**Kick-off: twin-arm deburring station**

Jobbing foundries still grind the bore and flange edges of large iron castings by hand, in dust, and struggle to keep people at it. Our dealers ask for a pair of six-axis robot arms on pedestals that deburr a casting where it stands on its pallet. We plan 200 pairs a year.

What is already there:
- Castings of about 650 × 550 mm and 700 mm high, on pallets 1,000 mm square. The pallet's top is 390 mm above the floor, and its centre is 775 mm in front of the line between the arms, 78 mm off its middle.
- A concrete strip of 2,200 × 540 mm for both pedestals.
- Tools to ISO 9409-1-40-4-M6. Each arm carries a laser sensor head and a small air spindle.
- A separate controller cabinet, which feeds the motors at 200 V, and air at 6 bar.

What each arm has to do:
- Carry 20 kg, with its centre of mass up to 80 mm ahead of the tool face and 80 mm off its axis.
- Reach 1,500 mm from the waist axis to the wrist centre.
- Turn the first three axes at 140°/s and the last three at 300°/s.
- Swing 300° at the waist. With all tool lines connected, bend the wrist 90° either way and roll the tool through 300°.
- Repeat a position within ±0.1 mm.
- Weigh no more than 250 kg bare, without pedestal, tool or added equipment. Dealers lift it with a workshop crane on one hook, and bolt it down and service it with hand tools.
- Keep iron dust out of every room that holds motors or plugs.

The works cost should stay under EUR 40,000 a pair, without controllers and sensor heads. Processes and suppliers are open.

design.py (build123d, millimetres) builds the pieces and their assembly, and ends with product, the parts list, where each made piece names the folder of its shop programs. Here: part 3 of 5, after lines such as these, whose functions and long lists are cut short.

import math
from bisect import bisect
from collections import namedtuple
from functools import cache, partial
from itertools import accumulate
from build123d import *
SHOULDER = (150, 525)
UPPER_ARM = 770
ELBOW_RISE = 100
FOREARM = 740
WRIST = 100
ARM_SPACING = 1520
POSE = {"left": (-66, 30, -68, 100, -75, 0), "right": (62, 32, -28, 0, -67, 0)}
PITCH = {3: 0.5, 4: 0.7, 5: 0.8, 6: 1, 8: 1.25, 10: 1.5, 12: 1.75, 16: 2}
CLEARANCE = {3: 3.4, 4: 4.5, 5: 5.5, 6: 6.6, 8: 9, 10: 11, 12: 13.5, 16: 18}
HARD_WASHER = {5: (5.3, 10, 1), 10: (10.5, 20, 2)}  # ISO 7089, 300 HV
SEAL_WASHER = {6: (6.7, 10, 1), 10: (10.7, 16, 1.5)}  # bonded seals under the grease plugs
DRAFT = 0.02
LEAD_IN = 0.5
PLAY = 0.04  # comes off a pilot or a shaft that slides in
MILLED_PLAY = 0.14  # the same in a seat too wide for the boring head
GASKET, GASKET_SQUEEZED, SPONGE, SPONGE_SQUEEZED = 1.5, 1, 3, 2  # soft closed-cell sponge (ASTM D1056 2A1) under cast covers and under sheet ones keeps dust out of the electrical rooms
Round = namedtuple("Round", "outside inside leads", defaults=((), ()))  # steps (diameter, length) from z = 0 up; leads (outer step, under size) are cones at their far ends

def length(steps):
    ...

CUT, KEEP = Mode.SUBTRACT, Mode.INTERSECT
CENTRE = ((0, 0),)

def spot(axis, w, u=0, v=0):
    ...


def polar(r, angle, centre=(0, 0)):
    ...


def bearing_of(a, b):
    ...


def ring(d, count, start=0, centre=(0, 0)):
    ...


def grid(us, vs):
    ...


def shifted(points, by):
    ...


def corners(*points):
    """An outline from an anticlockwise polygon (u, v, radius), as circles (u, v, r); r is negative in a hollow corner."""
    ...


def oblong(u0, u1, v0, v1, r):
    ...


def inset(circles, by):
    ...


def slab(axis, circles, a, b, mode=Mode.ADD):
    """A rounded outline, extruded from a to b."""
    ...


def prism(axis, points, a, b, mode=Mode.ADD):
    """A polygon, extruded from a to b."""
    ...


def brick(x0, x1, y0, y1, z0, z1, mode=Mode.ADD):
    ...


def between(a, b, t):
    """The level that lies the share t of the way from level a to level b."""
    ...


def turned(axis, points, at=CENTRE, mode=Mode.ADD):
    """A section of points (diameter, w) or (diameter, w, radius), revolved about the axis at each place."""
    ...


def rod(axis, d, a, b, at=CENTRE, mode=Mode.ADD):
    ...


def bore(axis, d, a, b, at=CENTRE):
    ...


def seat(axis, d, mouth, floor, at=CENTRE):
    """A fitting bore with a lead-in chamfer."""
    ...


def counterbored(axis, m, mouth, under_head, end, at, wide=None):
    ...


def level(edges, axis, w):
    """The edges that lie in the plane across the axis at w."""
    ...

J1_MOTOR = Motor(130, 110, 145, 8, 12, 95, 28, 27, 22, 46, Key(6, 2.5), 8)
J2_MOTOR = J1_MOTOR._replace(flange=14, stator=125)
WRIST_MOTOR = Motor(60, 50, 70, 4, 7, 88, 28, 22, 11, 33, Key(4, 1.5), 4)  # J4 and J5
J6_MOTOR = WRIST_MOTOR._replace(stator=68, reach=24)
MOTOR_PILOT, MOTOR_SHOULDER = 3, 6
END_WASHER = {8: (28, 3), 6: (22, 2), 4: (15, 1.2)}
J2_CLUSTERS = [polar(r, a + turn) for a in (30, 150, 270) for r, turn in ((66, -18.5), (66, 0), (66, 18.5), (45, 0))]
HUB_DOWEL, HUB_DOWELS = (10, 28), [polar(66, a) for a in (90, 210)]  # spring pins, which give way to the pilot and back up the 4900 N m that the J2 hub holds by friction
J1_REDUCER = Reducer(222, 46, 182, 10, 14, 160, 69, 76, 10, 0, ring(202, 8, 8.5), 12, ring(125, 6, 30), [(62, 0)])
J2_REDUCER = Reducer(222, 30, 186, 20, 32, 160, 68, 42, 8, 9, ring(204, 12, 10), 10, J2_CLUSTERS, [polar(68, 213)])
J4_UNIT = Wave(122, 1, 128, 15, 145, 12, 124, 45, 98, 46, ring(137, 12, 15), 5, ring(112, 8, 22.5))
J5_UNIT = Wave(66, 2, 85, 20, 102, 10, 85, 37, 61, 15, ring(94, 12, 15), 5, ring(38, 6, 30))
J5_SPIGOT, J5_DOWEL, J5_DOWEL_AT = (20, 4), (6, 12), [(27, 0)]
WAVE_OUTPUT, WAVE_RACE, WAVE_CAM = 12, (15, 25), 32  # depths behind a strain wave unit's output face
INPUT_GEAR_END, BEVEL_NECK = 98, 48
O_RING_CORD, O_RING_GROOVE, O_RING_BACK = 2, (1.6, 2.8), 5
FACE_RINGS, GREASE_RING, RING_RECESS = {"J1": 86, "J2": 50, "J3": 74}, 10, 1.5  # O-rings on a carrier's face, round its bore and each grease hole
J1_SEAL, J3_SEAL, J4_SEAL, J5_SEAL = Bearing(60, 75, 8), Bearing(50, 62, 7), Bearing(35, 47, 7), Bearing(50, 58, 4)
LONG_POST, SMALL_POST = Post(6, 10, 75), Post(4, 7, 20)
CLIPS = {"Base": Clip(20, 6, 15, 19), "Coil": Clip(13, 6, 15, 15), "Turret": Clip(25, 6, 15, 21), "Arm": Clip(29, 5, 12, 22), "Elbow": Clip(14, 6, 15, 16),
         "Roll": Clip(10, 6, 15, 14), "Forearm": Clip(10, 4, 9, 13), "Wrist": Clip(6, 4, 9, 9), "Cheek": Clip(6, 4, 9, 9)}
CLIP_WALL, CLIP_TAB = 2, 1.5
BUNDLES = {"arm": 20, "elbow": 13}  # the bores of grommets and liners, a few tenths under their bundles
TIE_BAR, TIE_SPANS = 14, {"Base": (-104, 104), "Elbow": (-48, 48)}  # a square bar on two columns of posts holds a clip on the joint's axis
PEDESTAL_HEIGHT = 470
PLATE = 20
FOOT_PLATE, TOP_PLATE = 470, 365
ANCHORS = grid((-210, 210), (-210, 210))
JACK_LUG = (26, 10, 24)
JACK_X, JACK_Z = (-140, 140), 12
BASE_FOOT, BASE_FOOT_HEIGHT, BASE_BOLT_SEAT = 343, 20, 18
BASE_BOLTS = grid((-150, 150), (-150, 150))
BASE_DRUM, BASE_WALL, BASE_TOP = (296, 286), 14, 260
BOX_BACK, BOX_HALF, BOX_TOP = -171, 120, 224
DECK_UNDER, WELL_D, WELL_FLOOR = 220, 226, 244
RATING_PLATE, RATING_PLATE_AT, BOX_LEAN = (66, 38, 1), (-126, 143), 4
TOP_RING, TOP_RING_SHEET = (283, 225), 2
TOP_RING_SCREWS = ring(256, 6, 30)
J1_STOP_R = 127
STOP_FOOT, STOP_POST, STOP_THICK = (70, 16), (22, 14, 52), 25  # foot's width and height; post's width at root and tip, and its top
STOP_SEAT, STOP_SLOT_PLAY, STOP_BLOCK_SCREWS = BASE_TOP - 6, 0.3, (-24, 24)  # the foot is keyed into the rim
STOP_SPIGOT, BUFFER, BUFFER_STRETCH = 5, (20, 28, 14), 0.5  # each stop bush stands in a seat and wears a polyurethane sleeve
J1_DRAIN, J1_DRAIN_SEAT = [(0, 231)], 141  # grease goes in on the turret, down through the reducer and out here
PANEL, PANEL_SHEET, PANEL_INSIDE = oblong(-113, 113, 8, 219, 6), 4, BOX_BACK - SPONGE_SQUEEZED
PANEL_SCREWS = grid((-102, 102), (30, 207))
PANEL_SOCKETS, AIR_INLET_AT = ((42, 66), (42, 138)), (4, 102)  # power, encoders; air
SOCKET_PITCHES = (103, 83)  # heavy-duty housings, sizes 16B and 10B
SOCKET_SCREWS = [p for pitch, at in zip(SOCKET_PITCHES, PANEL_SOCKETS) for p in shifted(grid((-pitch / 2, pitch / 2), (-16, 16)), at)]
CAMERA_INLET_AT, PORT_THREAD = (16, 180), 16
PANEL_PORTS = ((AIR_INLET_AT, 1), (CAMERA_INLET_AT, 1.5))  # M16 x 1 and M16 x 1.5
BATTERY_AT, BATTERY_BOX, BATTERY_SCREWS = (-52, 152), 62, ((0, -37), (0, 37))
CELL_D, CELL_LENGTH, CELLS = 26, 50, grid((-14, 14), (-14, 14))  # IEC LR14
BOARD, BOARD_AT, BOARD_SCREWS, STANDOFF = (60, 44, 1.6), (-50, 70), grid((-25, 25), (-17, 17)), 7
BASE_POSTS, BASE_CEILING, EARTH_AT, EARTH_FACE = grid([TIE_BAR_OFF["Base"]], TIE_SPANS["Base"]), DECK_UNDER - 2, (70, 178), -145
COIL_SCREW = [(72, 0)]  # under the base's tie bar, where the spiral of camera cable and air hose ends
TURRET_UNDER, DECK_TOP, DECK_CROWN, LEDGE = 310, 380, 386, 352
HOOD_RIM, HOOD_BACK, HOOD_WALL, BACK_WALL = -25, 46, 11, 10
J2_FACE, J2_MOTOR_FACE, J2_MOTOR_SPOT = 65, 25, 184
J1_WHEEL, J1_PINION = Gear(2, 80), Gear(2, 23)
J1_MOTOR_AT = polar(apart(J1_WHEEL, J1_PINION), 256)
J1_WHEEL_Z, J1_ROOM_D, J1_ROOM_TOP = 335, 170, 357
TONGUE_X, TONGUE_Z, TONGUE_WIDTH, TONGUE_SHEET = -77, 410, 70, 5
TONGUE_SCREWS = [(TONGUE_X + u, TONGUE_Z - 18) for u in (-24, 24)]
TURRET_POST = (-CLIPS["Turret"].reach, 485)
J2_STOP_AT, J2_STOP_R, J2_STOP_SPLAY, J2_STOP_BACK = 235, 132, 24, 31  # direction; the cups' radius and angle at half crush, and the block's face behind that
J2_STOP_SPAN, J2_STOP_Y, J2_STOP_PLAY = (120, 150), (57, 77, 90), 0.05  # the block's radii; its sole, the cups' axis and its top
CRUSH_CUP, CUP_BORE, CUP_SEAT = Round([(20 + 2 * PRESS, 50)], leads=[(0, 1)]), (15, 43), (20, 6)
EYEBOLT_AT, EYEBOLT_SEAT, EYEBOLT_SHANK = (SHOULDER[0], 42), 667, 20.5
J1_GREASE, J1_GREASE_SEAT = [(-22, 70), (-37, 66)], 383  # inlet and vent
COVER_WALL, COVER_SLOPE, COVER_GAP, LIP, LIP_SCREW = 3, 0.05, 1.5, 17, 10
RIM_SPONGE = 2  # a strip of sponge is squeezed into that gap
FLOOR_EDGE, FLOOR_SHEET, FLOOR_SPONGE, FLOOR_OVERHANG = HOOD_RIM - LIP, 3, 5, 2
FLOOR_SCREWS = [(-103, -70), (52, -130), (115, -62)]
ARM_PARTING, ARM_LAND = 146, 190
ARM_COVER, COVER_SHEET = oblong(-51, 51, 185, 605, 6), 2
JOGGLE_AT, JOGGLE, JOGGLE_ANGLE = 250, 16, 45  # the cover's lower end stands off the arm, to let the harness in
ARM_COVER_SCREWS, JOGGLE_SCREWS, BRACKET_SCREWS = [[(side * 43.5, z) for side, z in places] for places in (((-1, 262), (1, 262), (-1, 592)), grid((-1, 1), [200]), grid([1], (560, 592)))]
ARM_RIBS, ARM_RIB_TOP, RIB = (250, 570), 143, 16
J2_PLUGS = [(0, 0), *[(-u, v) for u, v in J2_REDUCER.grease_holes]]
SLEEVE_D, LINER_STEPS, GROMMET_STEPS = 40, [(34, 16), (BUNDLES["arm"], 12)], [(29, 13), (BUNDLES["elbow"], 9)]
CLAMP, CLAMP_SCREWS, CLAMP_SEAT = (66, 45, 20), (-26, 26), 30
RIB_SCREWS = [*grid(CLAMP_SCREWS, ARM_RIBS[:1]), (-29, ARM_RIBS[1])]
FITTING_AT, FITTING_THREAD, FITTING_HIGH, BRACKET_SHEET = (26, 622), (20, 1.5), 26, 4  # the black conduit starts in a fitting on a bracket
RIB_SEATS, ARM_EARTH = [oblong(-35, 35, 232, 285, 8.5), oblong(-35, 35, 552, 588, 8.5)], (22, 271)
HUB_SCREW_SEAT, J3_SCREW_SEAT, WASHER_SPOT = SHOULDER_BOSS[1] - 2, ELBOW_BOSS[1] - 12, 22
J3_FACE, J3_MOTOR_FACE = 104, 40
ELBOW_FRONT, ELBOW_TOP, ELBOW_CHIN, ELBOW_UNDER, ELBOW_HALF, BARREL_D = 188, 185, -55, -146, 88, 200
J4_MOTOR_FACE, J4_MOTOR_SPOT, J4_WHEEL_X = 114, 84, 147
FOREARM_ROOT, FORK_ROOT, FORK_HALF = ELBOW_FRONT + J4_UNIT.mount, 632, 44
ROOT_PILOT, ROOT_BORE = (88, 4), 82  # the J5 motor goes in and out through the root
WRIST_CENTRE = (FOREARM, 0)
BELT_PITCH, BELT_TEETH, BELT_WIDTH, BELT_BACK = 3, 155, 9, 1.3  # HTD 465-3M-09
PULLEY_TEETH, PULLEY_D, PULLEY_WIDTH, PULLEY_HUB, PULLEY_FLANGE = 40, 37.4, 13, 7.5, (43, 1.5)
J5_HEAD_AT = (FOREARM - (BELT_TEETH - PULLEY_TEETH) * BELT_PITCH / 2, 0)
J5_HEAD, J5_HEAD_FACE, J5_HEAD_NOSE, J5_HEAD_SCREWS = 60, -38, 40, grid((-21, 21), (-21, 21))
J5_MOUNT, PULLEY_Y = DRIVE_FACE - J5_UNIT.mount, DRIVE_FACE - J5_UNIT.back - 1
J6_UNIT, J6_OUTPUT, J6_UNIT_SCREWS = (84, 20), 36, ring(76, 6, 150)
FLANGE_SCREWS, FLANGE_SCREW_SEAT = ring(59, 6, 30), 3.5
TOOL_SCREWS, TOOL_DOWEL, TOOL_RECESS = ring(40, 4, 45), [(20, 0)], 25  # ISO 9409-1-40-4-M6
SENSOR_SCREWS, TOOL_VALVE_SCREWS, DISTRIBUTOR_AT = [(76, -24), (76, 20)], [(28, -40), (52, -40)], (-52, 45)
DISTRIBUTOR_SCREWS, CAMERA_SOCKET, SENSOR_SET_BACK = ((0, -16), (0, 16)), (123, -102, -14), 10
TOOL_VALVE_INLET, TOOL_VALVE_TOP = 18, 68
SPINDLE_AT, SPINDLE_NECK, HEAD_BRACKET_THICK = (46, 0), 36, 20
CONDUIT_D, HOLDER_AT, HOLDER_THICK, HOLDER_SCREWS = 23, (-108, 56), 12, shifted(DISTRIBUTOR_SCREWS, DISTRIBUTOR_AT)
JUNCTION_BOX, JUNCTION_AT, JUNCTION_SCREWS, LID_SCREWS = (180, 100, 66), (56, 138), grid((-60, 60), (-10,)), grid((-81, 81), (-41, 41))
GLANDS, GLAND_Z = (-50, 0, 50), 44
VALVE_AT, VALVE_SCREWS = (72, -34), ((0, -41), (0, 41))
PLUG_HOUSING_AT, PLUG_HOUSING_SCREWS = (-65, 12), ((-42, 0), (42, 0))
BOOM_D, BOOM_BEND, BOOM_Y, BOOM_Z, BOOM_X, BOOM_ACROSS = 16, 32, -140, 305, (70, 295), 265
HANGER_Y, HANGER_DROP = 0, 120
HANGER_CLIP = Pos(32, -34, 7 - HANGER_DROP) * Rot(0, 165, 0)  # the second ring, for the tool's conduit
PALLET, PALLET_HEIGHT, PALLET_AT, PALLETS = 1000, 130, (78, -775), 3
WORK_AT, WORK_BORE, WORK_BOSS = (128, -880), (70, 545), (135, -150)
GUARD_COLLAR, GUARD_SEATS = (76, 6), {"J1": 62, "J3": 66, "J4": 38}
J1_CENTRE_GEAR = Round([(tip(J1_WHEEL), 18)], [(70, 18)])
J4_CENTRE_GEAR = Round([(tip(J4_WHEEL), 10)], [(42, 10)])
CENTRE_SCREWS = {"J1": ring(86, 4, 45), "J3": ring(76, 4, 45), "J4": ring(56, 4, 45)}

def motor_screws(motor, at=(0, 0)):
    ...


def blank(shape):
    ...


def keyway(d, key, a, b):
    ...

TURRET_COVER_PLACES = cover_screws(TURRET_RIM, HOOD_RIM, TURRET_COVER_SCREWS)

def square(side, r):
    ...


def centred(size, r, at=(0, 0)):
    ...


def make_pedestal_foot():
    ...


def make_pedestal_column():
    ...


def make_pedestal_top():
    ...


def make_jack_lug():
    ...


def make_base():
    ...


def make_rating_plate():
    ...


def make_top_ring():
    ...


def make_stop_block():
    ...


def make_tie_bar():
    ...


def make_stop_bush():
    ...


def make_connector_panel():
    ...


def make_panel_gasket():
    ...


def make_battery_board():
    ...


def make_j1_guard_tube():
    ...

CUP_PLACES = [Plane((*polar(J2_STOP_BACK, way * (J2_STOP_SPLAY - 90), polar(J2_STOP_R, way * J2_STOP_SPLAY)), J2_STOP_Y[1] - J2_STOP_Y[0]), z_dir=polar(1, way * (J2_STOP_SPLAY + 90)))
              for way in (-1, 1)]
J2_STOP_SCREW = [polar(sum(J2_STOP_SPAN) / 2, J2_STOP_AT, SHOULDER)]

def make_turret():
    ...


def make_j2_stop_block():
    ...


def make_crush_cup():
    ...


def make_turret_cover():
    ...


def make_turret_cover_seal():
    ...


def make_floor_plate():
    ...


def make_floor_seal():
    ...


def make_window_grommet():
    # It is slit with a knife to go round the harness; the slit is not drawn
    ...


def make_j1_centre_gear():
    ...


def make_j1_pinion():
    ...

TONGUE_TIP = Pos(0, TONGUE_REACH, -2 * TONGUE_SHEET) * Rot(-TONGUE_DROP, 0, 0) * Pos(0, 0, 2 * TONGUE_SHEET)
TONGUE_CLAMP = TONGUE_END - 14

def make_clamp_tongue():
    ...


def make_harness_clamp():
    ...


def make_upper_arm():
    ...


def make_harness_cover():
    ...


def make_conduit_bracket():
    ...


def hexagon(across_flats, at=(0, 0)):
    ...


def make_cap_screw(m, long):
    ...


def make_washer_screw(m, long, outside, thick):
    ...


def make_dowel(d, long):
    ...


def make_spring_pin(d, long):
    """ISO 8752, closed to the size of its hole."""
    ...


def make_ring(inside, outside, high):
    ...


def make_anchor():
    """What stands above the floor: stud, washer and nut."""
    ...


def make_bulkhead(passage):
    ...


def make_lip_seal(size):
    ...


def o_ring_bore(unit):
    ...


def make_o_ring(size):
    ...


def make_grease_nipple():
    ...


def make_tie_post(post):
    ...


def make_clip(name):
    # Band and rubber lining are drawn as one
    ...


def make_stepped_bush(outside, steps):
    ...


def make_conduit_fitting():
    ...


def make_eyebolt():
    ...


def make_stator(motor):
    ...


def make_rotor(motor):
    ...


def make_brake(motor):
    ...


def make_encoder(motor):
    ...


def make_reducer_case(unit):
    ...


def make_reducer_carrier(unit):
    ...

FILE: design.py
def make_input_sleeve(unit, gear, face, screws):
    """The hollow sun gear of a reducer, with the flange that carries the centre gear at z = face."""
    spigot, flange = gear.inside[0][0] - PLAY, 2 * math.hypot(*screws[0]) + 12
    with BuildPart() as piece:
        turned("Z", [(spigot - 6, face - 5), (spigot, face - 5), (spigot, face), (flange, face), (flange, face + 10), (unit.bore, face + 10), (unit.bore, 6),
                     (unit.bore + 8, 6), (unit.bore + 8, 16), (unit.bore, 16), (unit.bore, 30), (spigot - 6, 30)])
        bore("Z", 5, face, face + 10, screws)
    return piece.part


def make_input_gear():
    """The J2 reducer's sun gear, on the motor's shaft."""
    motor = J2_MOTOR
    with BuildPart() as piece:
        turned("Z", [(motor.shaft, MOTOR_SHOULDER), (40, MOTOR_SHOULDER), (40, motor.reach + 6), (26, motor.reach + 12), (26, INPUT_GEAR_END), (9, INPUT_GEAR_END),
                     (9, motor.reach + 1), (motor.shaft, motor.reach + 1)])
        keyway(motor.shaft, motor.key, 0, motor.reach)
    return piece.part


# ---------------------------------------------------------------- bought: strain wave units of J4 and J5, behind their output face at z = 0
def make_wave_case(unit):
    pilot, mouth = unit.pilot_d - (MILLED_PLAY if unit.pilot_d > 100 else PLAY), unit.output_d + 0.1
    neck, race, cam = [d + 0.1 for d in (unit.pilot_d - 20, unit.pilot_d - 10, unit.cam)]
    groove, rear = [O_RING_BACK - unit.mount + way * O_RING_GROOVE[1] / 2 for way in (1, -1)], -unit.mount - unit.flange
    with BuildPart() as piece:
        turned("Z", [(mouth, -unit.proud), (pilot - 1, -unit.proud), (pilot, -unit.proud - LEAD_IN), (pilot, groove[0]), (o_ring_bore(unit), groove[0]), (o_ring_bore(unit), groove[1]),
                     (pilot, groove[1]), (pilot, -unit.mount), (unit.flange_d, -unit.mount), (unit.flange_d, rear), (unit.back_d, rear), (unit.back_d, -unit.back),
                     (unit.shaft + 0.06, -unit.back), (unit.shaft + 0.06, -WAVE_CAM - 0.05), (cam, -WAVE_CAM - 0.05), (cam, -WAVE_RACE[1] - 0.05), (race, -WAVE_RACE[1] - 0.05),
                     (race, 0.05 - WAVE_RACE[0]), (neck, 0.05 - WAVE_RACE[0]), (neck, -WAVE_OUTPUT - 0.5), (mouth, -WAVE_OUTPUT - 0.5)])
        bore("Z", CLEARANCE[4], rear, -unit.mount, unit.case_holes)
    return piece.part


def make_wave_output(unit):
    d, neck, race = unit.output_d - PLAY, unit.pilot_d - 20, unit.pilot_d - 10
    with BuildPart() as piece:
        turned("Z", [(0, 0), (d - 1, 0), (d, -LEAD_IN), (d, -WAVE_OUTPUT), (neck, -WAVE_OUTPUT), (neck, -WAVE_RACE[0]), (race, -WAVE_RACE[0]), (race, -WAVE_RACE[1]), (0, -WAVE_RACE[1])])
        bore("Z", unit.output_screw, -WAVE_OUTPUT, 0, unit.output_holes)
        if unit is J4_UNIT:
            blank(Round([(ROOT_PILOT[0] - PLAY, ROOT_PILOT[1])]))
            bore("Z", GUARD_SEATS["J4"], -WAVE_RACE[1], ROOT_PILOT[1])
        else:
            spigot, high = J5_SPIGOT[0] - PLAY, J5_SPIGOT[1]
            turned("Z", [(0, 0), (spigot, 0), (spigot, high - LEAD_IN), (spigot - 1, high), (0, high)])
            bore("Z", J5_DOWEL[0], -J5_DOWEL[1] / 2, 0, J5_DOWEL_AT)
    return piece.part


def wave_cam(unit):
    rod("Z", unit.cam, -WAVE_CAM, -WAVE_RACE[1] - 0.1)
    rod("Z", unit.shaft, -unit.back - 1, -WAVE_CAM)


def make_hollow_generator():
    """J4's wave generator, with the flange that carries the centre gear."""
    face, screws = J4_WHEEL_X - FOREARM_ROOT, CENTRE_SCREWS["J4"]
    with BuildPart() as piece:
        wave_cam(J4_UNIT)
        rod("Z", 2 * math.hypot(*screws[0]) + 12, face, -J4_UNIT.back - 1)
        rod("Z", J4_CENTRE_GEAR.inside[0][0] - PLAY, face - 5, face)
        bore("Z", J4_SEAL.bore + 1, face - 5, 0)
        bore("Z", 5, face, face + 10, screws)
    return piece.part


def pulley_seat(shoulder):
    """A keyed shaft end that points to -Z."""
    d, key, end = WRIST_MOTOR.shaft, WRIST_MOTOR.key, shoulder - PULLEY_HUB + 0.5
    rod("Z", d - PLAY / 2, end, shoulder)
    brick(0, d / 2 + key.proud, -key.width / 2, key.width / 2, end + 0.5, shoulder - 0.5)
    bore("Z", 4, end, end + 12)


def make_keyed_generator():
    with BuildPart() as piece:
        wave_cam(J5_UNIT)
        pulley_seat(-J5_UNIT.back - 1)
    return piece.part


def make_pulley(flange_z):
    """Each pulley has one flange; the two guide the belt from opposite sides."""
    with BuildPart() as piece:
        rod("Z", PULLEY_D, 0, PULLEY_WIDTH)
        bore("Z", 1.9, 0, PULLEY_WIDTH, ring(PULLEY_D - 0.6, PULLEY_TEETH))
        rod("Z", PULLEY_FLANGE[0], flange_z, flange_z + PULLEY_FLANGE[1])
        bore("Z", END_WASHER[4][0] + 2, PULLEY_HUB, PULLEY_WIDTH)
        bore("Z", WRIST_MOTOR.shaft, 0, PULLEY_HUB)
        keyway(WRIST_MOTOR.shaft, WRIST_MOTOR.key, 0, PULLEY_HUB)
    return piece.part


def make_belt():
    # The belt's back, without its teeth
    inside = [(*at, PULLEY_D / 2) for at in (J5_HEAD_AT, WRIST_CENTRE)]
    with BuildPart() as piece:
        slab("Z", inset(inside, -BELT_BACK), 0, BELT_WIDTH)
        slab("Z", inside, 0, BELT_WIDTH, CUT)
    return piece.part


def make_bevel_case():
    """Its output shaft runs in a nose toward -Y, and the motor sits on its -X face."""
    half = J5_HEAD / 2
    with BuildPart() as piece:
        slab("X", square(J5_HEAD, 6), -half, half - 4)
        slab("Y", square(J5_HEAD - 2, 9), J5_HEAD_FACE, 4 - half)
        rod("Y", J5_HEAD_NOSE - MILLED_PLAY, PULLEY_Y + 1, J5_HEAD_FACE)
        rod("X", 58, -BEVEL_NECK, -half)
        slab("X", square(J5_HEAD, 6), -BEVEL_NECK, 12 - BEVEL_NECK)
        seat("X", WRIST_MOTOR.pilot, -BEVEL_NECK, 4 - BEVEL_NECK)
        bore("X", 17, -BEVEL_NECK, 0)
        bore("X", 21.06, MOTOR_SHOULDER - BEVEL_NECK - 0.05, 0)
        bore("X", 4, -BEVEL_NECK, 11 - BEVEL_NECK, motor_screws(WRIST_MOTOR))
        bore("Y", 15.06, PULLEY_Y, 26.05)
        bore("Y", 40.1, 10.55, 20.05)
        bore("Y", 5, J5_HEAD_FACE, J5_HEAD_FACE + 12, J5_HEAD_SCREWS)
    return piece.part


def make_bevel_output():
    with BuildPart() as piece:
        rod("Z", 15, PULLEY_Y, 26)
        rod("Z", 40, 10.6, 20)
        pulley_seat(PULLEY_Y)
    return piece.part


def make_bevel_input():
    motor = WRIST_MOTOR
    with BuildPart() as piece:
        turned("Z", [(motor.shaft, MOTOR_SHOULDER), (21, MOTOR_SHOULDER), (21, BEVEL_NECK - 7.6), (0, BEVEL_NECK - 7.6), (0, motor.reach + 1), (motor.shaft, motor.reach + 1)])
        keyway(motor.shaft, motor.key, 0, motor.reach)
    return piece.part


# ---------------------------------------------------------------- bought: strain wave unit of J6
def make_circular_spline():
    d, high = J6_UNIT
    with BuildPart() as piece:
        turned("Z", [(45, -MOTOR_PILOT), (J6_MOTOR.pilot - PLAY, -MOTOR_PILOT), (J6_MOTOR.pilot - PLAY, 0), (d, 0), (d, high), (67, high), (67, 27.5), (56.1, 27.5),
                     (56.1, 24.05), (62.1, 24.05), (62.1, 15.95), (56.1, 15.95), (56.1, 3), (45, 3)])
        bore("Z", CLEARANCE[4], 0, high, J6_UNIT_SCREWS)
    return piece.part


def make_flexspline():
    with BuildPart() as piece:
        turned("Z", [(44.5, 4), (56, 4), (56, 16), (62, 16), (62, 24), (56, 24), (56, 28), (68, 28), (68, J6_OUTPUT), (TOOL_RECESS - PLAY, J6_OUTPUT),
                     (TOOL_RECESS - PLAY, J6_OUTPUT + 4), (0, J6_OUTPUT + 4), (0, 24), (44.5, 24)])
        bore("Z", 4, 28, J6_OUTPUT, FLANGE_SCREWS)
    return piece.part


def make_wave_generator():
    motor = J6_MOTOR
    with BuildPart() as piece:
        turned("Z", [(motor.shaft, MOTOR_SHOULDER), (22, MOTOR_SHOULDER), (22, 15), (44, 15), (44, motor.reach + 1), (motor.shaft, motor.reach + 1)])
        keyway(motor.shaft, motor.key, 0, motor.reach + 1)
    return piece.part


# ---------------------------------------------------------------- bought: electrics, equipment and tool
def make_panel_socket(pitch):
    with BuildPart() as piece:
        slab("Z", centred((pitch + 10, 43), 4), 0, 4)
        slab("Z", centred((pitch - 10, 43), 5), 4, 26)
        slab("Z", centred((pitch - 20, 33), 3), -9, 0)
        slab("Z", centred((pitch - 18, 35), 3), 14, 26, CUT)
        rod("Y", 5, -25, 25, grid((-22, 22), [10]))
        bore("Z", CLEARANCE[4], 0, 4, grid((-pitch / 2, pitch / 2), (-16, 16)))
    return piece.part


def make_battery_box():
    with BuildPart() as piece:
        slab("Z", square(BATTERY_BOX, 4), 2 - CELL_LENGTH - 3, 0)
        slab("Z", centred((BATTERY_BOX + 8, BATTERY_BOX + 24), 5), 0, 2)
        bore("Z", CELL_D + 0.4, 2 - CELL_LENGTH, 2, CELLS)
        bore("Z", CLEARANCE[4], 0, 2, BATTERY_SCREWS)
        bore("Z", 4, -12, 2)
    return piece.part


def make_battery_lid():
    with BuildPart() as piece:
        slab("Z", square(BATTERY_BOX + 2, 5), 2, 8)
        fillet(level(piece.edges(), "Z", 8), 1.5)
        bore("Z", CLEARANCE[4], 2, 8)
    return piece.part


def make_cell():
    with BuildPart() as piece:
        turned("Z", [(0, 0), (CELL_D, 0), (CELL_D, CELL_LENGTH - 1.5), (7, CELL_LENGTH - 1.5), (7, CELL_LENGTH), (0, CELL_LENGTH)])
    return piece.part


def make_junction_box():
    high = JUNCTION_BOX[2]
    with BuildPart() as piece:
        slab("Z", centred(JUNCTION_BOX, 8), 0, high)
        slab("Z", inset(centred(JUNCTION_BOX, 8), 3), 3, high, CUT)
        rod("Z", 14, 0, high, LID_SCREWS)
        bore("Z", 4, high - 12, high, LID_SCREWS)
        bore("Z", CLEARANCE[5], 0, 3, JUNCTION_SCREWS)
        brick(-45, 45, 0, 34, 3, 40)
        rod("X", 32, JUNCTION_BOX[0] / 2, JUNCTION_BOX[0] / 2 + 4, [(-8, 30)])
        for x in GLANDS:
            prism("Y", hexagon(24, (x, GLAND_Z)), -JUNCTION_BOX[1] / 2, -JUNCTION_BOX[1] / 2 - 20)
        bore("Y", 5.5, -JUNCTION_BOX[1] / 2 - 20, 4 - JUNCTION_BOX[1] / 2, grid(GLANDS, [GLAND_Z]))
    return piece.part


def make_junction_lid():
    with BuildPart() as piece:
        slab("Z", centred(JUNCTION_BOX, 8), 0, 14)
        fillet(level(piece.edges(), "Z", 14), 3)
        counterbored("Z", 4, 14, 8, 0, LID_SCREWS)
    return piece.part


def make_valve_block():
    with BuildPart() as piece:
        slab("Z", centred((70, 94), 4), 0, 8)
        brick(-48, 48, -30, 30, 8, 34)
        for y in (-20, 0, 20):
            brick(-56, 44, y - 9, y + 9, 34, 60)
            brick(4, 26, y - 7, y + 7, 60, 65)
        rod("X", 12, -58, -48, grid((-20, 0, 20), [21]))
        bore("Z", CLEARANCE[5], 0, 8, VALVE_SCREWS)
    return piece.part


def make_plug_housing():
    with BuildPart() as piece:
        slab("Z", centred((96, 44), 4), 0, 5)
        prism("Y", [(-35, 5), (35, 5), (35, 58), (10, 86), (-35, 86)], -22, 22)
        prism("X", hexagon(28, (0, 64)), -50, -35)
        bore("Z", CLEARANCE[5], 0, 5, PLUG_HOUSING_SCREWS)
    return piece.part


def make_spring_hanger():
    """An extension spring between a collar for the boom (along Y) and a ring for each conduit."""
    with BuildPart() as piece:
        rod("Y", BOOM_D + 8, -6, 6)
        turned("Z", [(0, -9), (5, -9), (5, -16), *[(16 - 2 * (k % 2), -16 - 2 * k) for k in range(43)], (5, -100), (5, 13 - HANGER_DROP), (0, 13 - HANGER_DROP)])
        rod("Y", CONDUIT_D + 11, -9, 9, [(0, -HANGER_DROP)])
        prism("Z", [(12, -2), (12, -8), (24, -25), (31, -22), (17, -2)], 3 - HANGER_DROP, 11 - HANGER_DROP)
        with Locations(HANGER_CLIP):
            Cylinder(CONDUIT_D / 2 + 4, 16)
            Cylinder(CONDUIT_D / 2, 30, mode=CUT)
        bore("Y", BOOM_D, -10, 10)
        bore("Y", CONDUIT_D, -10, 10, [(0, -HANGER_DROP)])
    return piece.part


def make_conduit_holder():
    with BuildPart() as piece:
        slab("Z", [*[(*at, 8) for at in HOLDER_SCREWS], (*HOLDER_AT, CONDUIT_D / 2 + 6)], 0, HOLDER_THICK)
        bore("Z", CONDUIT_D, 0, HOLDER_THICK, [HOLDER_AT])
        bore("Z", CLEARANCE[5], 0, HOLDER_THICK, HOLDER_SCREWS)
    return piece.part


def make_sensor_head():
    """A laser projector and a camera in one case, with a lug that lies on the tool plate."""
    with BuildPart() as piece:
        slab("X", corners((-8, -56, 6), (112, -56, 12), (112, 8, 12), (84, 36, 12), (-8, 36, 6)), 92, 156)
        fillet(level(piece.edges(), "X", 156), 3)
        slab("X", oblong(-50, -8, -36, 44, 4), 96, 150)
        slab("Z", oblong(66, 100, -36, 32, 4), SENSOR_SET_BACK, SENSOR_SET_BACK + 8)
        rod("Z", 36, 44, 54, [(123, -29)])
        slab("Z", oblong(106, 142, 10, 66, 5), 35, 36, CUT)
        bore("Z", CLEARANCE[6], 0, SENSOR_SET_BACK + 8, SENSOR_SCREWS)
    return piece.part


def make_camera_cap():
    with BuildPart() as piece:
        slab("Y", oblong(100, 146, -34, 34, 4), -92, -50)
        rod("Y", 24, CAMERA_SOCKET[1], -92, [CAMERA_SOCKET[::2]])
    return piece.part


def make_tool_valve():
    with BuildPart() as piece:
        slab("Z", oblong(TOOL_VALVE_INLET, 62, -54, -26, 4), 0, 56)
        rod("Z", 11, 56, TOOL_VALVE_TOP, TOOL_VALVE_SCREWS)
        bore("Z", 5, 0, 12, TOOL_VALVE_SCREWS)
    return piece.part


def make_distributor():
    with BuildPart() as piece:
        turned("Z", [(0, 0), (64, 0), (64, 44, 10), (0, 44)])
        bore("Z", 5, 0, 12, DISTRIBUTOR_SCREWS)
    return piece.part


def make_air_spindle():
    with BuildPart() as piece:
        turned("Z", [(0, -4), (SPINDLE_NECK, -4), (SPINDLE_NECK, HEAD_BRACKET_THICK), (0, HEAD_BRACKET_THICK)])
        slab("Z", square(52, 10), HEAD_BRACKET_THICK, 68)
        rod("Z", 24, 68, 84)
        bore("Z", 10.06, 30, 84)
        bore("Z", 30.1, 29.95, 60.05)
    return piece.part


def make_burr():
    with BuildPart() as piece:
        turned("Z", [(0, 30), (30, 30), (30, 60), (10, 60), (10, 86), (17, 86), (17, 100), (6, 104), (6, 116), (34, 116), (40, 120), (34, 124), (0, 124)])
    return piece.part


# ---------------------------------------------------------------- the work and its pallets
def make_pallet():
    with BuildPart() as piece:
        slab("Z", square(PALLET, 18), 0, PALLET_HEIGHT)
        for axis in "XY":
            for u in (-235, 235):
                slab(axis, oblong(u - 160, u + 160, 22, 100, 14), -PALLET / 2, PALLET / 2, CUT)
        with Locations([(x, y, PALLET_HEIGHT) for x, y in grid((-255, 255), (-255, 255))]):
            with GridLocations(52, 80, 5, 4):
                Box(42, 66, 24, mode=CUT)
    return piece.part


def make_workpiece():
    """The turret casting of a large robot."""
    with BuildPart() as piece:
        turned("Z", [(0, 0), (550, 0), (550, 24), (440, 24, 14), (420, 90), (0, 90)])
        slab("Z", corners((-370, -130, 14), (-30, -225, 60), (228, -228, 50), (255, 170, 60), (-370, 190, 14)), 84, 128)
        slab("X", [(*WORK_BORE, 160), (-110, 120, 20), (170, 120, 20)], -108, -25)
        slab("X", [(*WORK_BORE, 152), (-130, 120, 20), (160, 120, 20)], -25, 30)
        slab("X", corners((-215, 110, 6), (-60, 110, 6), (-60, 585, 6), (-140, 585, 14)), -22, 10)
        slab("X", [(0, 335, 95), (-110, 110, 12), (110, 110, 12)], -368, -330)
        for y in (-126, 102):
            slab("Y", corners((-340, 110, 4), (-90, 110, 4), (-310, 240, 40), (-340, 330, 2)), y, y + 24)
        rod("Z", 124, 120, 215, [WORK_BOSS])
        slab("Z", centred((146, 146), 20, WORK_BOSS), 215, 235)
        bore("Z", 100, 100, 235, [WORK_BOSS])
        bore("X", 250, -110, 12, [WORK_BORE])
        bore("X", 190, 0, 40, [WORK_BORE])
        bore("X", 110, -370, -320, [(0, 335)])
        bore("Z", 14, 0, 24, ring(515, 16))
        bore("Z", 12, 110, 128, grid((-190, -170), (-70, -30, 10)) + grid((30, 50), (-200, -170)))
    return piece.part


# ---------------------------------------------------------------- where the links stand
SIDES = tuple(POSE)
LINKS = ("base", "turret", "upper arm", "elbow", "forearm", "wrist", "flange")
JOINT_AXES = ((0, 0, 1), (0, 1, 0), (0, -1, 0), (1, 0, 0), (0, -1, 0), (1, 0, 0))
JOINT_ORIGINS = ((0, 0, 0), (SHOULDER[0], 0, SHOULDER[1]), (0, 0, UPPER_ARM), (0, 0, ELBOW_RISE), (FOREARM, 0, 0), (WRIST, 0, 0))
JOINT_MIDDLES = (("Z", TURRET_UNDER - 20), ("Y", J2_FACE + 20), ("Y", J3_FACE + 20), ("X", ELBOW_FRONT), ("Y", 0), ("X", -30))


def angles(side):
    j1, j2, j3, *wrist = POSE[side]
    return j1, j2, j2 + j3, *wrist


@cache
def frames(side):
    found = [Rot(0, 0, 180 * (side == "right")) * Pos(-ARM_SPACING / 2, 0, PEDESTAL_HEIGHT)]
    for origin, axis, angle in zip(JOINT_ORIGINS, JOINT_AXES, angles(side)):
        found.append(found[-1] * Location(origin, axis, angle))
    return dict(zip(LINKS, found))


def on(way, w, at=CENTRE, spin=0):
    """Places whose Z points along way ("+X" to "-Z") and whose X points to spin in the (u, v) plane."""
    axis = way[1]
    return [Location(Plane(spot(axis, w, *p), spot(axis, 0, *polar(1, spin)), spot(axis, int(way[0] + "1")))) for p in at]


def within(outer, inner):
    return [a * b for a in outer for b in inner]


def meshing(spin, gear, at, mate, mate_at):
    """Where a tooth of mate points, when a tooth of gear points to spin."""
    line = bearing_of(at, mate_at)
    return line + 180 + (180 - (spin - line) * gear.teeth) / mate.teeth


# ---------------------------------------------------------------- the pieces of one arm
YELLOW, GREY, BLACK, STEEL = "#f2cf0a paint", "#d5d9d6 paint", "blackened steel", "steel"
# The foundry delivers the light castings heat treated to T6, before they are machined.
IRON, ALLOY, BAR, MILD, GEAR_STEEL = "cast iron", "aluminium A356", "aluminium 6061-T6", "mild steel S235", "case-hardening steel 16MnCr5"
STRONG, SHEET_ALLOY, RUBBER, FOAM = "structural steel S355", "aluminium 5052-H32", "rubber NBR", "foam"
Item = namedtuple("Item", "make entry copies")  # copies: (body, place in the link's frame)
Shaft = namedtuple("Shaft", "link place drive ratio between unit belt")


def thread(m, a, b, male=False, pitch=None):
    return {"male": male, "d": m, "pitch": pitch or PITCH[m], "from": list(a), "to": list(b)}


def threads(axis, m, mouth, end, at=CENTRE):
    return [thread(m, spot(axis, mouth, *p), spot(axis, end, *p)) for p in at]


def slanted_threads(planes, m, a, b):
    return [thread(m, *[(Location(p) * Pos(0, 0, -z)).position for z in (a, b)]) for p in planes]


PLANNED_THREADS = {
    "Clamp tongue": slanted_threads([Plane(TONGUE_TIP * Pos(u, TONGUE_CLAMP, 0)) for u in CLAMP_SCREWS], 5, 0, TONGUE_SHEET),
    "Connector panel": [thread(PORT_THREAD, (*at, 0), (*at, PANEL_SHEET), pitch=pitch) for at, pitch in PANEL_PORTS],
    "Conduit bracket": [thread(FITTING_THREAD[0], (*FITTING_AT, 0), (*FITTING_AT, BRACKET_SHEET), pitch=FITTING_THREAD[1])],
}


class Arm:
    """The pieces of one arm with their places, its gear shafts, and the joins between its pieces."""

    def __init__(self, side):
        self.side, self.items, self.shafts, self.joins = side, {}, {}, []
        for section in (self.pedestal, self.base, self.waist, self.shoulder, self.elbow, self.forearm_roll, self.wrist_bend, self.flange_roll, self.tool, self.equipment):
            section()

    def add(self, name, make, entry, body, places):
        self.items.setdefault(name, Item(make, entry, [])).copies.extend((body, place) for place in places)

    def made(self, name, make, material, finish, body, places=(Location(),)):
        entry = {"folder": name.lower().replace(" ", "_"), "material": material, "finish": finish}
        self.add(name, make, entry | ({"threads": PLANNED_THREADS[name]} if name in PLANNED_THREADS else {}), body, places)

    def bought(self, name, make, what, body, places, **entry):
        self.add(name, make, {"bought": what, **entry}, body, places)

    def screws(self, name, m, long, body, places):
        self.bought(name, partial(make_cap_screw, m, long), f"ISO4762 M{m}x{long}", body, places, finish=BLACK)

    def washer_screws(self, name, m, long, body, places, sizes=HARD_WASHER, washer="12.9 with captive hardened washer {}x{}x{}, 300 HV"):
        _, outside, thick = sizes[m]
        self.bought(name, partial(make_washer_screw, m, long, outside, thick), f"socket cap screw M{m}x{long} {washer.format(*sizes[m])}", body, places, material="steel C45", finish=BLACK,
                    threads=[thread(m, (0, 0, 0), (0, 0, thick - long), True)])

    def plugs(self, name, m, body, places):
        self.washer_screws(f"{name} plug", m, {6: 8, 10: 12}[m], body, places, SEAL_WASHER, "with captive bonded sealing washer {}x{}x{}, steel with NBR lip")

    def dowels(self, name, d, long, body, places):
        self.bought(name, partial(make_dowel, d, long), f"ISO2338 {d}x{long}", body, places)

    def seal(self, name, size, body, places):
        self.bought(name, partial(make_lip_seal, size), "radial shaft seal NBR {}x{}x{}".format(*size), body, places, material=RUBBER, finish="black rubber")

    def cover_seal(self, name, make, body, rim, casting):
        self.bought(name, make, f"self-adhesive EPDM sponge strip {COVER_WALL}x{RIM_SPONGE}, cut from the roll", body, [Pos(0, rim, 0)], material=FOAM, finish="black rubber")
        self.join(name, casting, "glue")

    def nipple(self, name, body, places):
        self.bought(name, make_grease_nipple, "grease nipple DIN 71412 M6", body, places, grams=3, finish="zinc steel", threads=[thread(6, (0, 0, 0), (0, 0, -5.5), True)])

    def o_ring(self, name, size, body, places, holder):
        """It is stretched into its holder's groove, or pushed into its recess."""
        self.bought(name, partial(make_o_ring, size), f"ORING {size}x{O_RING_CORD}", body, places)
        self.join(name, holder)

    def post(self, name, post, body, places):
        m, _, long = post
        self.bought(name, partial(make_tie_post, post), f"hexagon spacer M{m}x{long}, male-female", body, places, material=MILD, finish="zinc steel",
                    threads=[thread(m, (0, 0, 0), (0, 0, -1.5 * m), True), *threads("Z", m, long, long - 2 * m)])

    def clip(self, name, body, places):
        d, m, wide, _ = CLIPS[name]
        self.bought(f"{name} clip", partial(make_clip, name), f"rubber-lined cable clip DIN 3016, {d} across, {wide} wide", body, places, grams=round(0.04 * (d + 10) * wide), finish="black rubber")
        self.screws(f"{name} clip screw", m, 2 * m, body, within(places, on("+Z", CLIP_TAB)))

    def clip_on_post(self, name, post, body, places):
        self.post(f"{name} tie post", post, body, places)
        self.clip(name, body, within(places, on("+Z", post.long)))

    def tie_bar(self, name, piece, make, body, way, foot, posts, spin):
        self.post(f"{name} tie post", LONG_POST, body, [place * Pos(0, 0, k * LONG_POST.long) for k in (0, 1) for place in on(way, foot, posts)])
        bar = within(on(way, foot, [[(a + b) / 2 for a, b in zip(*posts)]], spin), on("+Z", 2 * LONG_POST.long))
        self.made(piece, make, MILD, "zinc steel", body, bar)
        self.screws(f"{name} tie screw", 6, 25, body, within(bar, on("+Z", TIE_BAR, grid(TIE_SPANS[name], [0]))))
        self.clip(name, body, within(bar, on("+Y", TIE_BAR / 2, [(-CLIPS[name].reach, TIE_BAR / 2)])))
        return bar

    def stops(self, body, places):
        self.made("Stop bush", make_stop_bush, "steel C45", BLACK, body, within(places, on("+Z", -STOP_SPIGOT)))
        sleeve = (BUFFER[0] - BUFFER_STRETCH, *BUFFER[1:])
        self.bought("Stop buffer", partial(make_ring, *sleeve), "polyurethane sleeve {}x{}x{}, 95 Shore A".format(*sleeve), body, places, material="TPU", finish="black rubber")
        self.screws("Stop screw", 12, 35, body, within(places, on("+Z", BUFFER[2])))

    def join(self, a, b, how="press"):
        # Seals, dowels and the grommet have their interference as sold; they are drawn at their nominal size
        self.joins.append((a, b, how))

    def shaft(self, body, link, place, drive, ratio, between, unit=False, belt=None):
        self.shafts[body] = Shaft(link, place[0], drive, ratio, between, unit, belt)

    def motor(self, joint, motor, rating, grams, link, place, rotor_place):
        what = f"AC servo motor 200 V {rating}, {motor.square} mm flange, with 24 V holding brake and absolute encoder"
        # Each is sold with a lip seal on its shaft, and its flange is bedded in sealant; neither is drawn
        for name, make, share, finish in (("stator", make_stator, 0.62, "black paint"), ("brake", make_brake, 0.16, "black paint"), ("encoder", make_encoder, 0.04, "#c0281e plastic")):
            self.bought(f"{joint} {name}", partial(make, motor), what, link, place, grams=round(grams * share), finish=finish)
        self.bought(f"{joint} rotor", partial(make_rotor, motor), what, f"{joint} rotor", rotor_place, grams=round(grams * 0.18), finish=STEEL,
                    threads=threads("Z", motor.end_screw, motor.reach, motor.reach - 3 * motor.end_screw))
        self.screws(f"{joint} motor screw", motor.screw, {8: 25, 6: 20, 4: 16}[motor.screw], link, within(place, on("-Z", -motor.flange, motor_screws(motor))))

    def shaft_end(self, name, m, body, place):
        d, thick = END_WASHER[m]
        self.bought(f"{name} washer", partial(make_ring, m + 0.4, d, thick), f"wide washer {m + 0.4}x{d}x{thick}", body, place, material="steel C45", finish="zinc steel")
        self.screws(f"{name} screw", m, {8: 20, 6: 16, 4: 10}[m], body, within(place, on("+Z", thick)))

    def reducer(self, joint, unit, what, grams, link, output, place):
        self.bought(f"{joint} reducer case", partial(make_reducer_case, unit), what, link, place, grams=round(0.42 * grams), finish=BLACK)
        self.bought(f"{joint} reducer carrier", partial(make_reducer_carrier, unit), what, output, place, grams=round(0.54 * grams), finish=BLACK,
                    threads=threads("Z", unit.output_screw, unit.output, unit.output - 22, unit.output_holes))
        self.o_ring(f"{joint} O-ring", math.floor(o_ring_bore(unit)), link, within(place, on("+Z", -O_RING_BACK)), f"{joint} reducer case")
        self.screws(f"{joint} case screw", unit.screw, {10: 65, 8: 35, 6: 35}[unit.screw], link, within(place, on("+Z", unit.flange - unit.sunk, unit.case_holes)))

    def wave_unit(self, joint, unit, what, grams, link, place, output, output_place):
        self.bought(f"{joint} reducer case", partial(make_wave_case, unit), what, link, place, grams=round(0.55 * grams), finish=BLACK)
        self.bought(f"{joint} reducer output", partial(make_wave_output, unit), what, output, output_place, grams=round(0.33 * grams), finish=BLACK,
                    threads=threads("Z", unit.output_screw, 0, -WAVE_OUTPUT, unit.output_holes))
        self.o_ring(f"{joint} O-ring", math.floor(o_ring_bore(unit)), link, within(place, on("+Z", O_RING_BACK - unit.mount)), f"{joint} reducer case")
        self.screws(f"{joint} case screw", 4, 20, link, within(place, on("-Z", -unit.mount - unit.flange, unit.case_holes)))

    def centre_drive(self, joint, sleeve, what, grams, gear, make, face, place):
        body, screws = f"{joint} centre gear", CENTRE_SCREWS[joint]
        self.bought(f"{joint} input sleeve", sleeve, what, body, place, grams=grams, finish=STEEL, threads=threads("Z", 5, face, face + 10, screws))
        self.made(f"{joint} centre gear", make, GEAR_STEEL, STEEL, body, within(place, on("-Z", face)))
        self.screws(f"{joint} centre screw", 5, length(gear.outside) + 2, body, within(place, on("-Z", face - length(gear.outside) + 5.5, screws)))

    def pedestal(self):
        self.made("Pedestal foot", make_pedestal_foot, MILD, GREY, "base", on("+Z", -PEDESTAL_HEIGHT))
        self.made("Pedestal column", make_pedestal_column, MILD, GREY, "base", on("+Z", PLATE - PEDESTAL_HEIGHT))
        self.made("Pedestal top", make_pedestal_top, MILD, GREY, "base", on("+Z", -PLATE))
        self.made("Jack lug", make_jack_lug, MILD, GREY, "base", on("-Y", JACK_LUG[1] - TOP_PLATE / 2, grid(JACK_X, [JACK_Z])))
        self.screws("Jack screw", 8, 12, "base", on("-Y", DRAFT * (JACK_Z - 1) - BASE_FOOT / 2 - 12, grid(JACK_X, [JACK_Z])))
        self.bought("Anchor bolt", make_anchor, "bonded floor anchor M16 with nut and washer", "base", on("+Z", PLATE - PEDESTAL_HEIGHT, ANCHORS), grams=90, finish="zinc steel")
        for pair in (("Pedestal column", "Pedestal foot"), ("Pedestal top", "Pedestal column"), ("Jack lug", "Pedestal top")):
            self.join(*pair, "weld")  # MAG fillet welds

    def base(self):
        self.made("Base", make_base, IRON, YELLOW, "base")
        self.screws("Base bolt", 16, 35, "base", on("+Z", BASE_BOLT_SEAT, BASE_BOLTS))
        lean = BOX_LEAN / (BOX_TOP - 10)
        side = Plane(spot("Y", BOX_HALF - lean * (RATING_PLATE_AT[1] - 10), *RATING_PLATE_AT), (1, 0, 0), (0, 1, lean))
        self.made("Rating plate", make_rating_plate, SHEET_ALLOY, "aluminium", "base", [Location(side)])
        self.join("Rating plate", "Base", "glue")
        ring_top = BASE_TOP + TOP_RING_SHEET
        self.made("Top ring", make_top_ring, MILD, YELLOW, "base", on("+Z", BASE_TOP))
        self.screws("Top ring screw", 4, 10, "base", on("+Z", ring_top, TOP_RING_SCREWS))
        self.made("Stop block", make_stop_block, STRONG, YELLOW, "base", on("+X", -J1_STOP_R - STOP_THICK / 2, [(0, STOP_SEAT)]))
        self.screws("Stop block screw", 10, 30, "base", on("+Z", STOP_SEAT + STOP_FOOT[1], grid([-J1_STOP_R], STOP_BLOCK_SCREWS)))
        self.plugs("J1 drain", 10, "base", on("+X", J1_DRAIN_SEAT, J1_DRAIN))
        outside = PANEL_INSIDE - PANEL_SHEET
        self.made("Panel gasket", make_panel_gasket, FOAM, "black rubber", "base", on("+X", BOX_BACK - SPONGE))
        self.made("Connector panel", make_connector_panel, MILD, YELLOW, "base", on("+X", outside))
        self.screws("Panel screw", 6, 16, "base", on("-X", outside, PANEL_SCREWS))
        for name, what, pitch, at in zip(("Power socket", "Encoder socket"), ("16B, 40 crimp contacts and earth, 500 V 16 A", "10B, 42 crimp contacts, gold"), SOCKET_PITCHES, PANEL_SOCKETS):
            self.bought(name, partial(make_panel_socket, pitch), f"heavy-duty bulkhead connector size {what}", "base", on("-X", outside, [at]), grams=round(2.5 * pitch), finish="#8d9296 paint")
        self.screws("Socket screw", 4, 8, "base", on("-X", outside - 4, SOCKET_SCREWS))
        box, what = on("-X", outside, [BATTERY_AT]), "panel battery box for 4 C cells, 6 V"
        self.bought("Battery box", make_battery_box, what, "base", box, grams=70, finish="black plastic", threads=threads("Z", 4, 2, -12))
        self.bought("Battery lid", make_battery_lid, f"contact lid of the {what}", "base", box, grams=25, finish="black plastic")
        self.bought("Cell", make_cell, "alkaline cell LR14 1.5 V", "base", within(box, on("+Z", 2 - CELL_LENGTH, CELLS)), grams=68, finish="zinc steel")
        self.screws("Battery screw", 4, 6, "base", within(box, on("+Z", 2, BATTERY_SCREWS)))
        self.screws("Battery lid screw", 4, 16, "base", within(box, on("+Z", 8)))
        for name, what, finish, (at, pitch) in zip(("Air inlet", "Camera inlet"), ("push-in bulkhead fitting M16x1 for 8 mm hose", "screened M12 Ethernet bulkhead coupler M16x1.5"),
                                                   ("brass", "zinc steel"), PANEL_PORTS):
            self.bought(name, partial(make_bulkhead, at == AIR_INLET_AT), what, "base", on("-X", outside, [at]), grams=25, finish=finish,
                        threads=[thread(PORT_THREAD, (0, 0, 0), (0, 0, -15), True, pitch)])
        holes = shifted(BOARD_SCREWS, BOARD_AT)
        self.bought("Board spacer", partial(make_ring, 3.2, 6, STANDOFF), f"spacer sleeve 3.2x6x{STANDOFF}", "base", on("+X", PANEL_INSIDE, holes), material="PA6", finish="white plastic")
        self.made("Battery board", make_battery_board, "FR4", "green", "base", on("+X", PANEL_INSIDE + STANDOFF, [BOARD_AT]))
        self.screws("Board screw", 3, 12, "base", on("+X", PANEL_INSIDE + STANDOFF + BOARD[2], holes))
        self.screws("Earth screw", 6, 10, "base", on("-X", EARTH_FACE - 1, [EARTH_AT]))
        bar = self.tie_bar("Base", "Tie bar", make_tie_bar, "base", "-Z", BASE_CEILING, BASE_POSTS, -90)
        self.clip("Coil", "base", within(bar, on("+Z", TIE_BAR, COIL_SCREW)))

    def waist(self):
        # The main bearings allow a tilting moment of 1764 N m, and 3528 in an emergency stop; the controller limits J2's acceleration by reach and payload to suit.
        what, place = "hollow cycloidal reducer 50C, 32.5:1, 490 N m, with main bearings", on("-Z", TURRET_UNDER, spin=2 * bearing_of((0, 0), J1_REDUCER.case_holes[0]))
        self.reducer("J1", J1_REDUCER, what, 14600, "turret", "base", place)
        self.items["J1 reducer carrier"].copies[:] = [("base", *on("-Z", TURRET_UNDER))]
        self.screws("J1 carrier screw", 12, 40, "base", on("-Z", DECK_UNDER, J1_REDUCER.output_holes))
        face, rings = TURRET_UNDER - J1_WHEEL_Z, TURRET_UNDER - J1_REDUCER.output - RING_RECESS / 2
        self.o_ring("J1 face ring", FACE_RINGS["J1"], "base", on("+Z", rings), "Base")
        self.o_ring("J1 grease ring", GREASE_RING, "base", on("+Z", rings, J1_REDUCER.grease_holes), "Base")
        self.centre_drive("J1", partial(make_input_sleeve, J1_REDUCER, J1_CENTRE_GEAR, face, CENTRE_SCREWS["J1"]), what, 580, J1_CENTRE_GEAR, make_j1_centre_gear, face, on("-Z", TURRET_UNDER))
        self.made("J1 guard tube", make_j1_guard_tube, "steel C45", BLACK, "base", on("+Z", DECK_UNDER - GUARD_COLLAR[1]))
        self.made("Turret", make_turret, IRON, YELLOW, "turret")
        self.seal("J1 seal", J1_SEAL, "turret", on("-Z", J1_ROOM_TOP + J1_SEAL.width))
        rotor = on("-Z", DECK_TOP, [J1_MOTOR_AT], meshing(0, J1_WHEEL, (0, 0), J1_PINION, J1_MOTOR_AT))
        self.motor("J1", J1_MOTOR, "1.6 kW 6 N m", 8200, "turret", on("-Z", DECK_TOP, [J1_MOTOR_AT]), rotor)
        self.made("J1 pinion", make_j1_pinion, GEAR_STEEL, STEEL, "J1 rotor", within(rotor, on("+Z", MOTOR_SHOULDER)))
        self.shaft_end("J1 pinion", 8, "J1 rotor", within(rotor, on("+Z", J1_MOTOR.reach + 1)))
        self.stops("turret", on("-Z", TURRET_UNDER, [(J1_STOP_R, 0)]))
        self.nipple("J1 grease nipple", "turret", on("+Z", J1_GREASE_SEAT, J1_GREASE[:1]))
        self.plugs("J1 vent", 6, "turret", on("+Z", J1_GREASE_SEAT, J1_GREASE[1:]))
        self.join("J1 guard tube", "Base")
        self.join("J1 seal", "Turret")
        self.shaft("J1 centre gear", "turret", on("-Z", J1_WHEEL_Z), "J1", 32.5, ("J1 input sleeve", "J1 reducer carrier"), True)
        self.shaft("J1 rotor", "turret", rotor, "J1 centre gear", -J1_WHEEL.teeth / J1_PINION.teeth, ("J1 pinion", "J1 centre gear"))

    def shoulder(self):
        what = "cycloidal reducer 125N, 145.6:1, 1225 N m, with main bearings"
        self.reducer("J2", J2_REDUCER, what, 13900, "turret", "upper arm", on("+Y", J2_FACE, [SHOULDER], 2 * bearing_of((0, 0), J2_REDUCER.case_holes[0])))
        self.items["J2 reducer carrier"].copies[:] = [("upper arm", *on("+Y", J2_FACE, spin=180))]
        rotor = on("+Y", J2_MOTOR_FACE, [SHOULDER], 180)
        self.motor("J2", J2_MOTOR, "2.5 kW 10 N m", 10500, "turret", rotor, rotor)
        self.bought("J2 input gear", make_input_gear, what, "J2 rotor", rotor, grams=450, finish=STEEL)
        self.screws("J2 input screw", 8, 70, "J2 rotor", within(rotor, on("+Z", INPUT_GEAR_END)))
        self.shaft("J2 rotor", "turret", rotor, "J2", 145.6, ("J2 input gear", "J2 reducer carrier"), True)
        block = on("+Y", J2_STOP_Y[0], [SHOULDER], J2_STOP_AT)
        self.made("J2 stop block", make_j2_stop_block, STRONG, BLACK, "turret", block)
        self.made("Crush cup", make_crush_cup, MILD, BLACK, "turret", within(within(block, map(Location, CUP_PLACES)), on("-Z", length(CRUSH_CUP.outside) - CUP_SEAT[1])))
        self.screws("J2 stop screw", 12, 40, "turret", on("+Y", J2_STOP_Y[2] - 12, J2_STOP_SCREW))
        self.join("Crush cup", "J2 stop block")
        self.made("Floor plate", make_floor_plate, SHEET_ALLOY, YELLOW, "turret", on("+Z", DECK_TOP))
        self.made("Floor seal", make_floor_seal, FOAM, "black rubber", "turret", on("+Z", DECK_TOP + FLOOR_SHEET))
        self.screws("Floor screw", 5, 12, "turret", on("+Z", DECK_TOP + FLOOR_SHEET, FLOOR_SCREWS))
        self.made("Window grommet", make_window_grommet, RUBBER, "black rubber", "turret", on("-Y", HOOD_BACK))
        self.join("Floor seal", "Floor plate", "glue")
        self.join("Window grommet", "Turret")
        self.cover_seal("Turret cover seal", make_turret_cover_seal, "turret", HOOD_RIM, "Turret")
        self.made("Turret cover", make_turret_cover, "ABS", "#f2cf0a plastic", "turret")
        self.screws("Turret cover screw", 5, 10, "turret", map(Location, TURRET_COVER_PLACES))
        self.bought("Eyebolt", make_eyebolt, "eyebolt DIN 580 M12", "turret", on("+Z", EYEBOLT_SEAT, [EYEBOLT_AT]), grams=180, finish=YELLOW,
                    threads=[thread(12, (0, 0, 0), (0, 0, -EYEBOLT_SHANK), True)])
        self.clip_on_post("Turret", LONG_POST._replace(long=20), "turret", on("-Y", HOOD_BACK - BACK_WALL, [TURRET_POST]))
        tongue = Pos(TONGUE_X, HOOD_BACK, TONGUE_Z)
        self.made("Clamp tongue", make_clamp_tongue, MILD, YELLOW, "turret", [tongue])
        self.screws("Tongue screw", 6, 12, "turret", on("+Y", HOOD_BACK + TONGUE_SHEET, TONGUE_SCREWS))
        self.clamp("Tongue clamp screw", 35, "turret", [tongue * TONGUE_TIP * Pos(0, TONGUE_CLAMP, 0) * Rot(90, 0, 0)])
        self.made("Upper arm", make_upper_arm, ALLOY, YELLOW, "upper arm")
        rings = J2_FACE + J2_REDUCER.output + RING_RECESS / 2
        self.o_ring("J2 face ring", FACE_RINGS["J2"], "upper arm", on("+Y", rings), "Upper arm")
        self.o_ring("J2 grease ring", GREASE_RING, "upper arm", on("+Y", rings, J2_PLUGS[1:]), "Upper arm")
        self.washer_screws("J2 hub screw", 10, 55, "upper arm", on("+Y", HUB_SCREW_SEAT, J2_CLUSTERS))
        self.bought("J2 hub dowel", partial(make_spring_pin, *HUB_DOWEL), "slotted spring pin ISO 8752 {}x{}".format(*HUB_DOWEL), "upper arm",
                    on("+Y", J2_FACE + J2_REDUCER.output - HUB_DOWEL[1] / 2, HUB_DOWELS), material="spring steel", finish=BLACK)
        self.join("J2 hub dowel", "J2 reducer carrier")
        self.plugs("J2 grease", 10, "upper arm", on("+Y", HUB_SCREW_SEAT, J2_PLUGS))
        self.clamp("Clamp screw", 40, "upper arm", [Pos(0, ARM_RIB_TOP, ARM_RIBS[0])])
        self.clip("Arm", "upper arm", on("+Y", ARM_RIB_TOP, RIB_SCREWS[2:]))
        self.made("Harness cover", make_harness_cover, MILD, YELLOW, "upper arm", on("-Y", ARM_LAND + COVER_SHEET))
        self.screws("Harness cover screw", 5, 12, "upper arm", on("+Y", ARM_LAND + COVER_SHEET, ARM_COVER_SCREWS))
        face, (m, pitch) = ARM_LAND + COVER_SHEET + BRACKET_SHEET, FITTING_THREAD
        self.made("Conduit bracket", make_conduit_bracket, MILD, YELLOW, "upper arm", on("-Y", face))
        self.screws("Bracket screw", 5, 16, "upper arm", on("+Y", face, BRACKET_SCREWS))
        self.bought("Conduit fitting", make_conduit_fitting, f"conduit fitting M{m}x{pitch} for conduit 17", "upper arm", on("+Y", face, [FITTING_AT]), material="PA6",
                    finish="black plastic", threads=[thread(m, (0, 0, 0), (0, 0, -8), True, pitch)])
        self.bought("Cover spacer", partial(make_ring, 5.3, 10, JOGGLE), f"spacer sleeve 5.3x10x{JOGGLE}", "upper arm", on("+Y", ARM_LAND, JOGGLE_SCREWS), material=MILD, finish="zinc steel")
        self.screws("Cover spacer screw", 5, 30, "upper arm", on("+Y", ARM_LAND + JOGGLE + COVER_SHEET, JOGGLE_SCREWS))
        self.screws("Arm earth screw", 5, 10, "upper arm", on("+Y", ARM_RIB_TOP + 1, [ARM_EARTH]))
        self.join("Clamp liner", "Harness clamp", "clamp")

    def clamp(self, screw, long, body, places):
        self.made("Harness clamp", make_harness_clamp, BAR, YELLOW, body, within(places, on("+Z", -CLAMP[2] / 2)))
        self.bought("Clamp liner", partial(make_stepped_bush, SLEEVE_D + 1, LINER_STEPS), f"split end bush for conduit 26, {SLEEVE_D + 1} across, cable bore {BUNDLES['arm']}", body,
                    within(places, on("+Z", -length(LINER_STEPS) / 2, [(0, SLEEVE_D / 2)])), material=RUBBER, finish="black rubber")
        self.screws(screw, 5, long, body, within(places, on("+Y", CLAMP_SEAT, grid(CLAMP_SCREWS, [0]))))
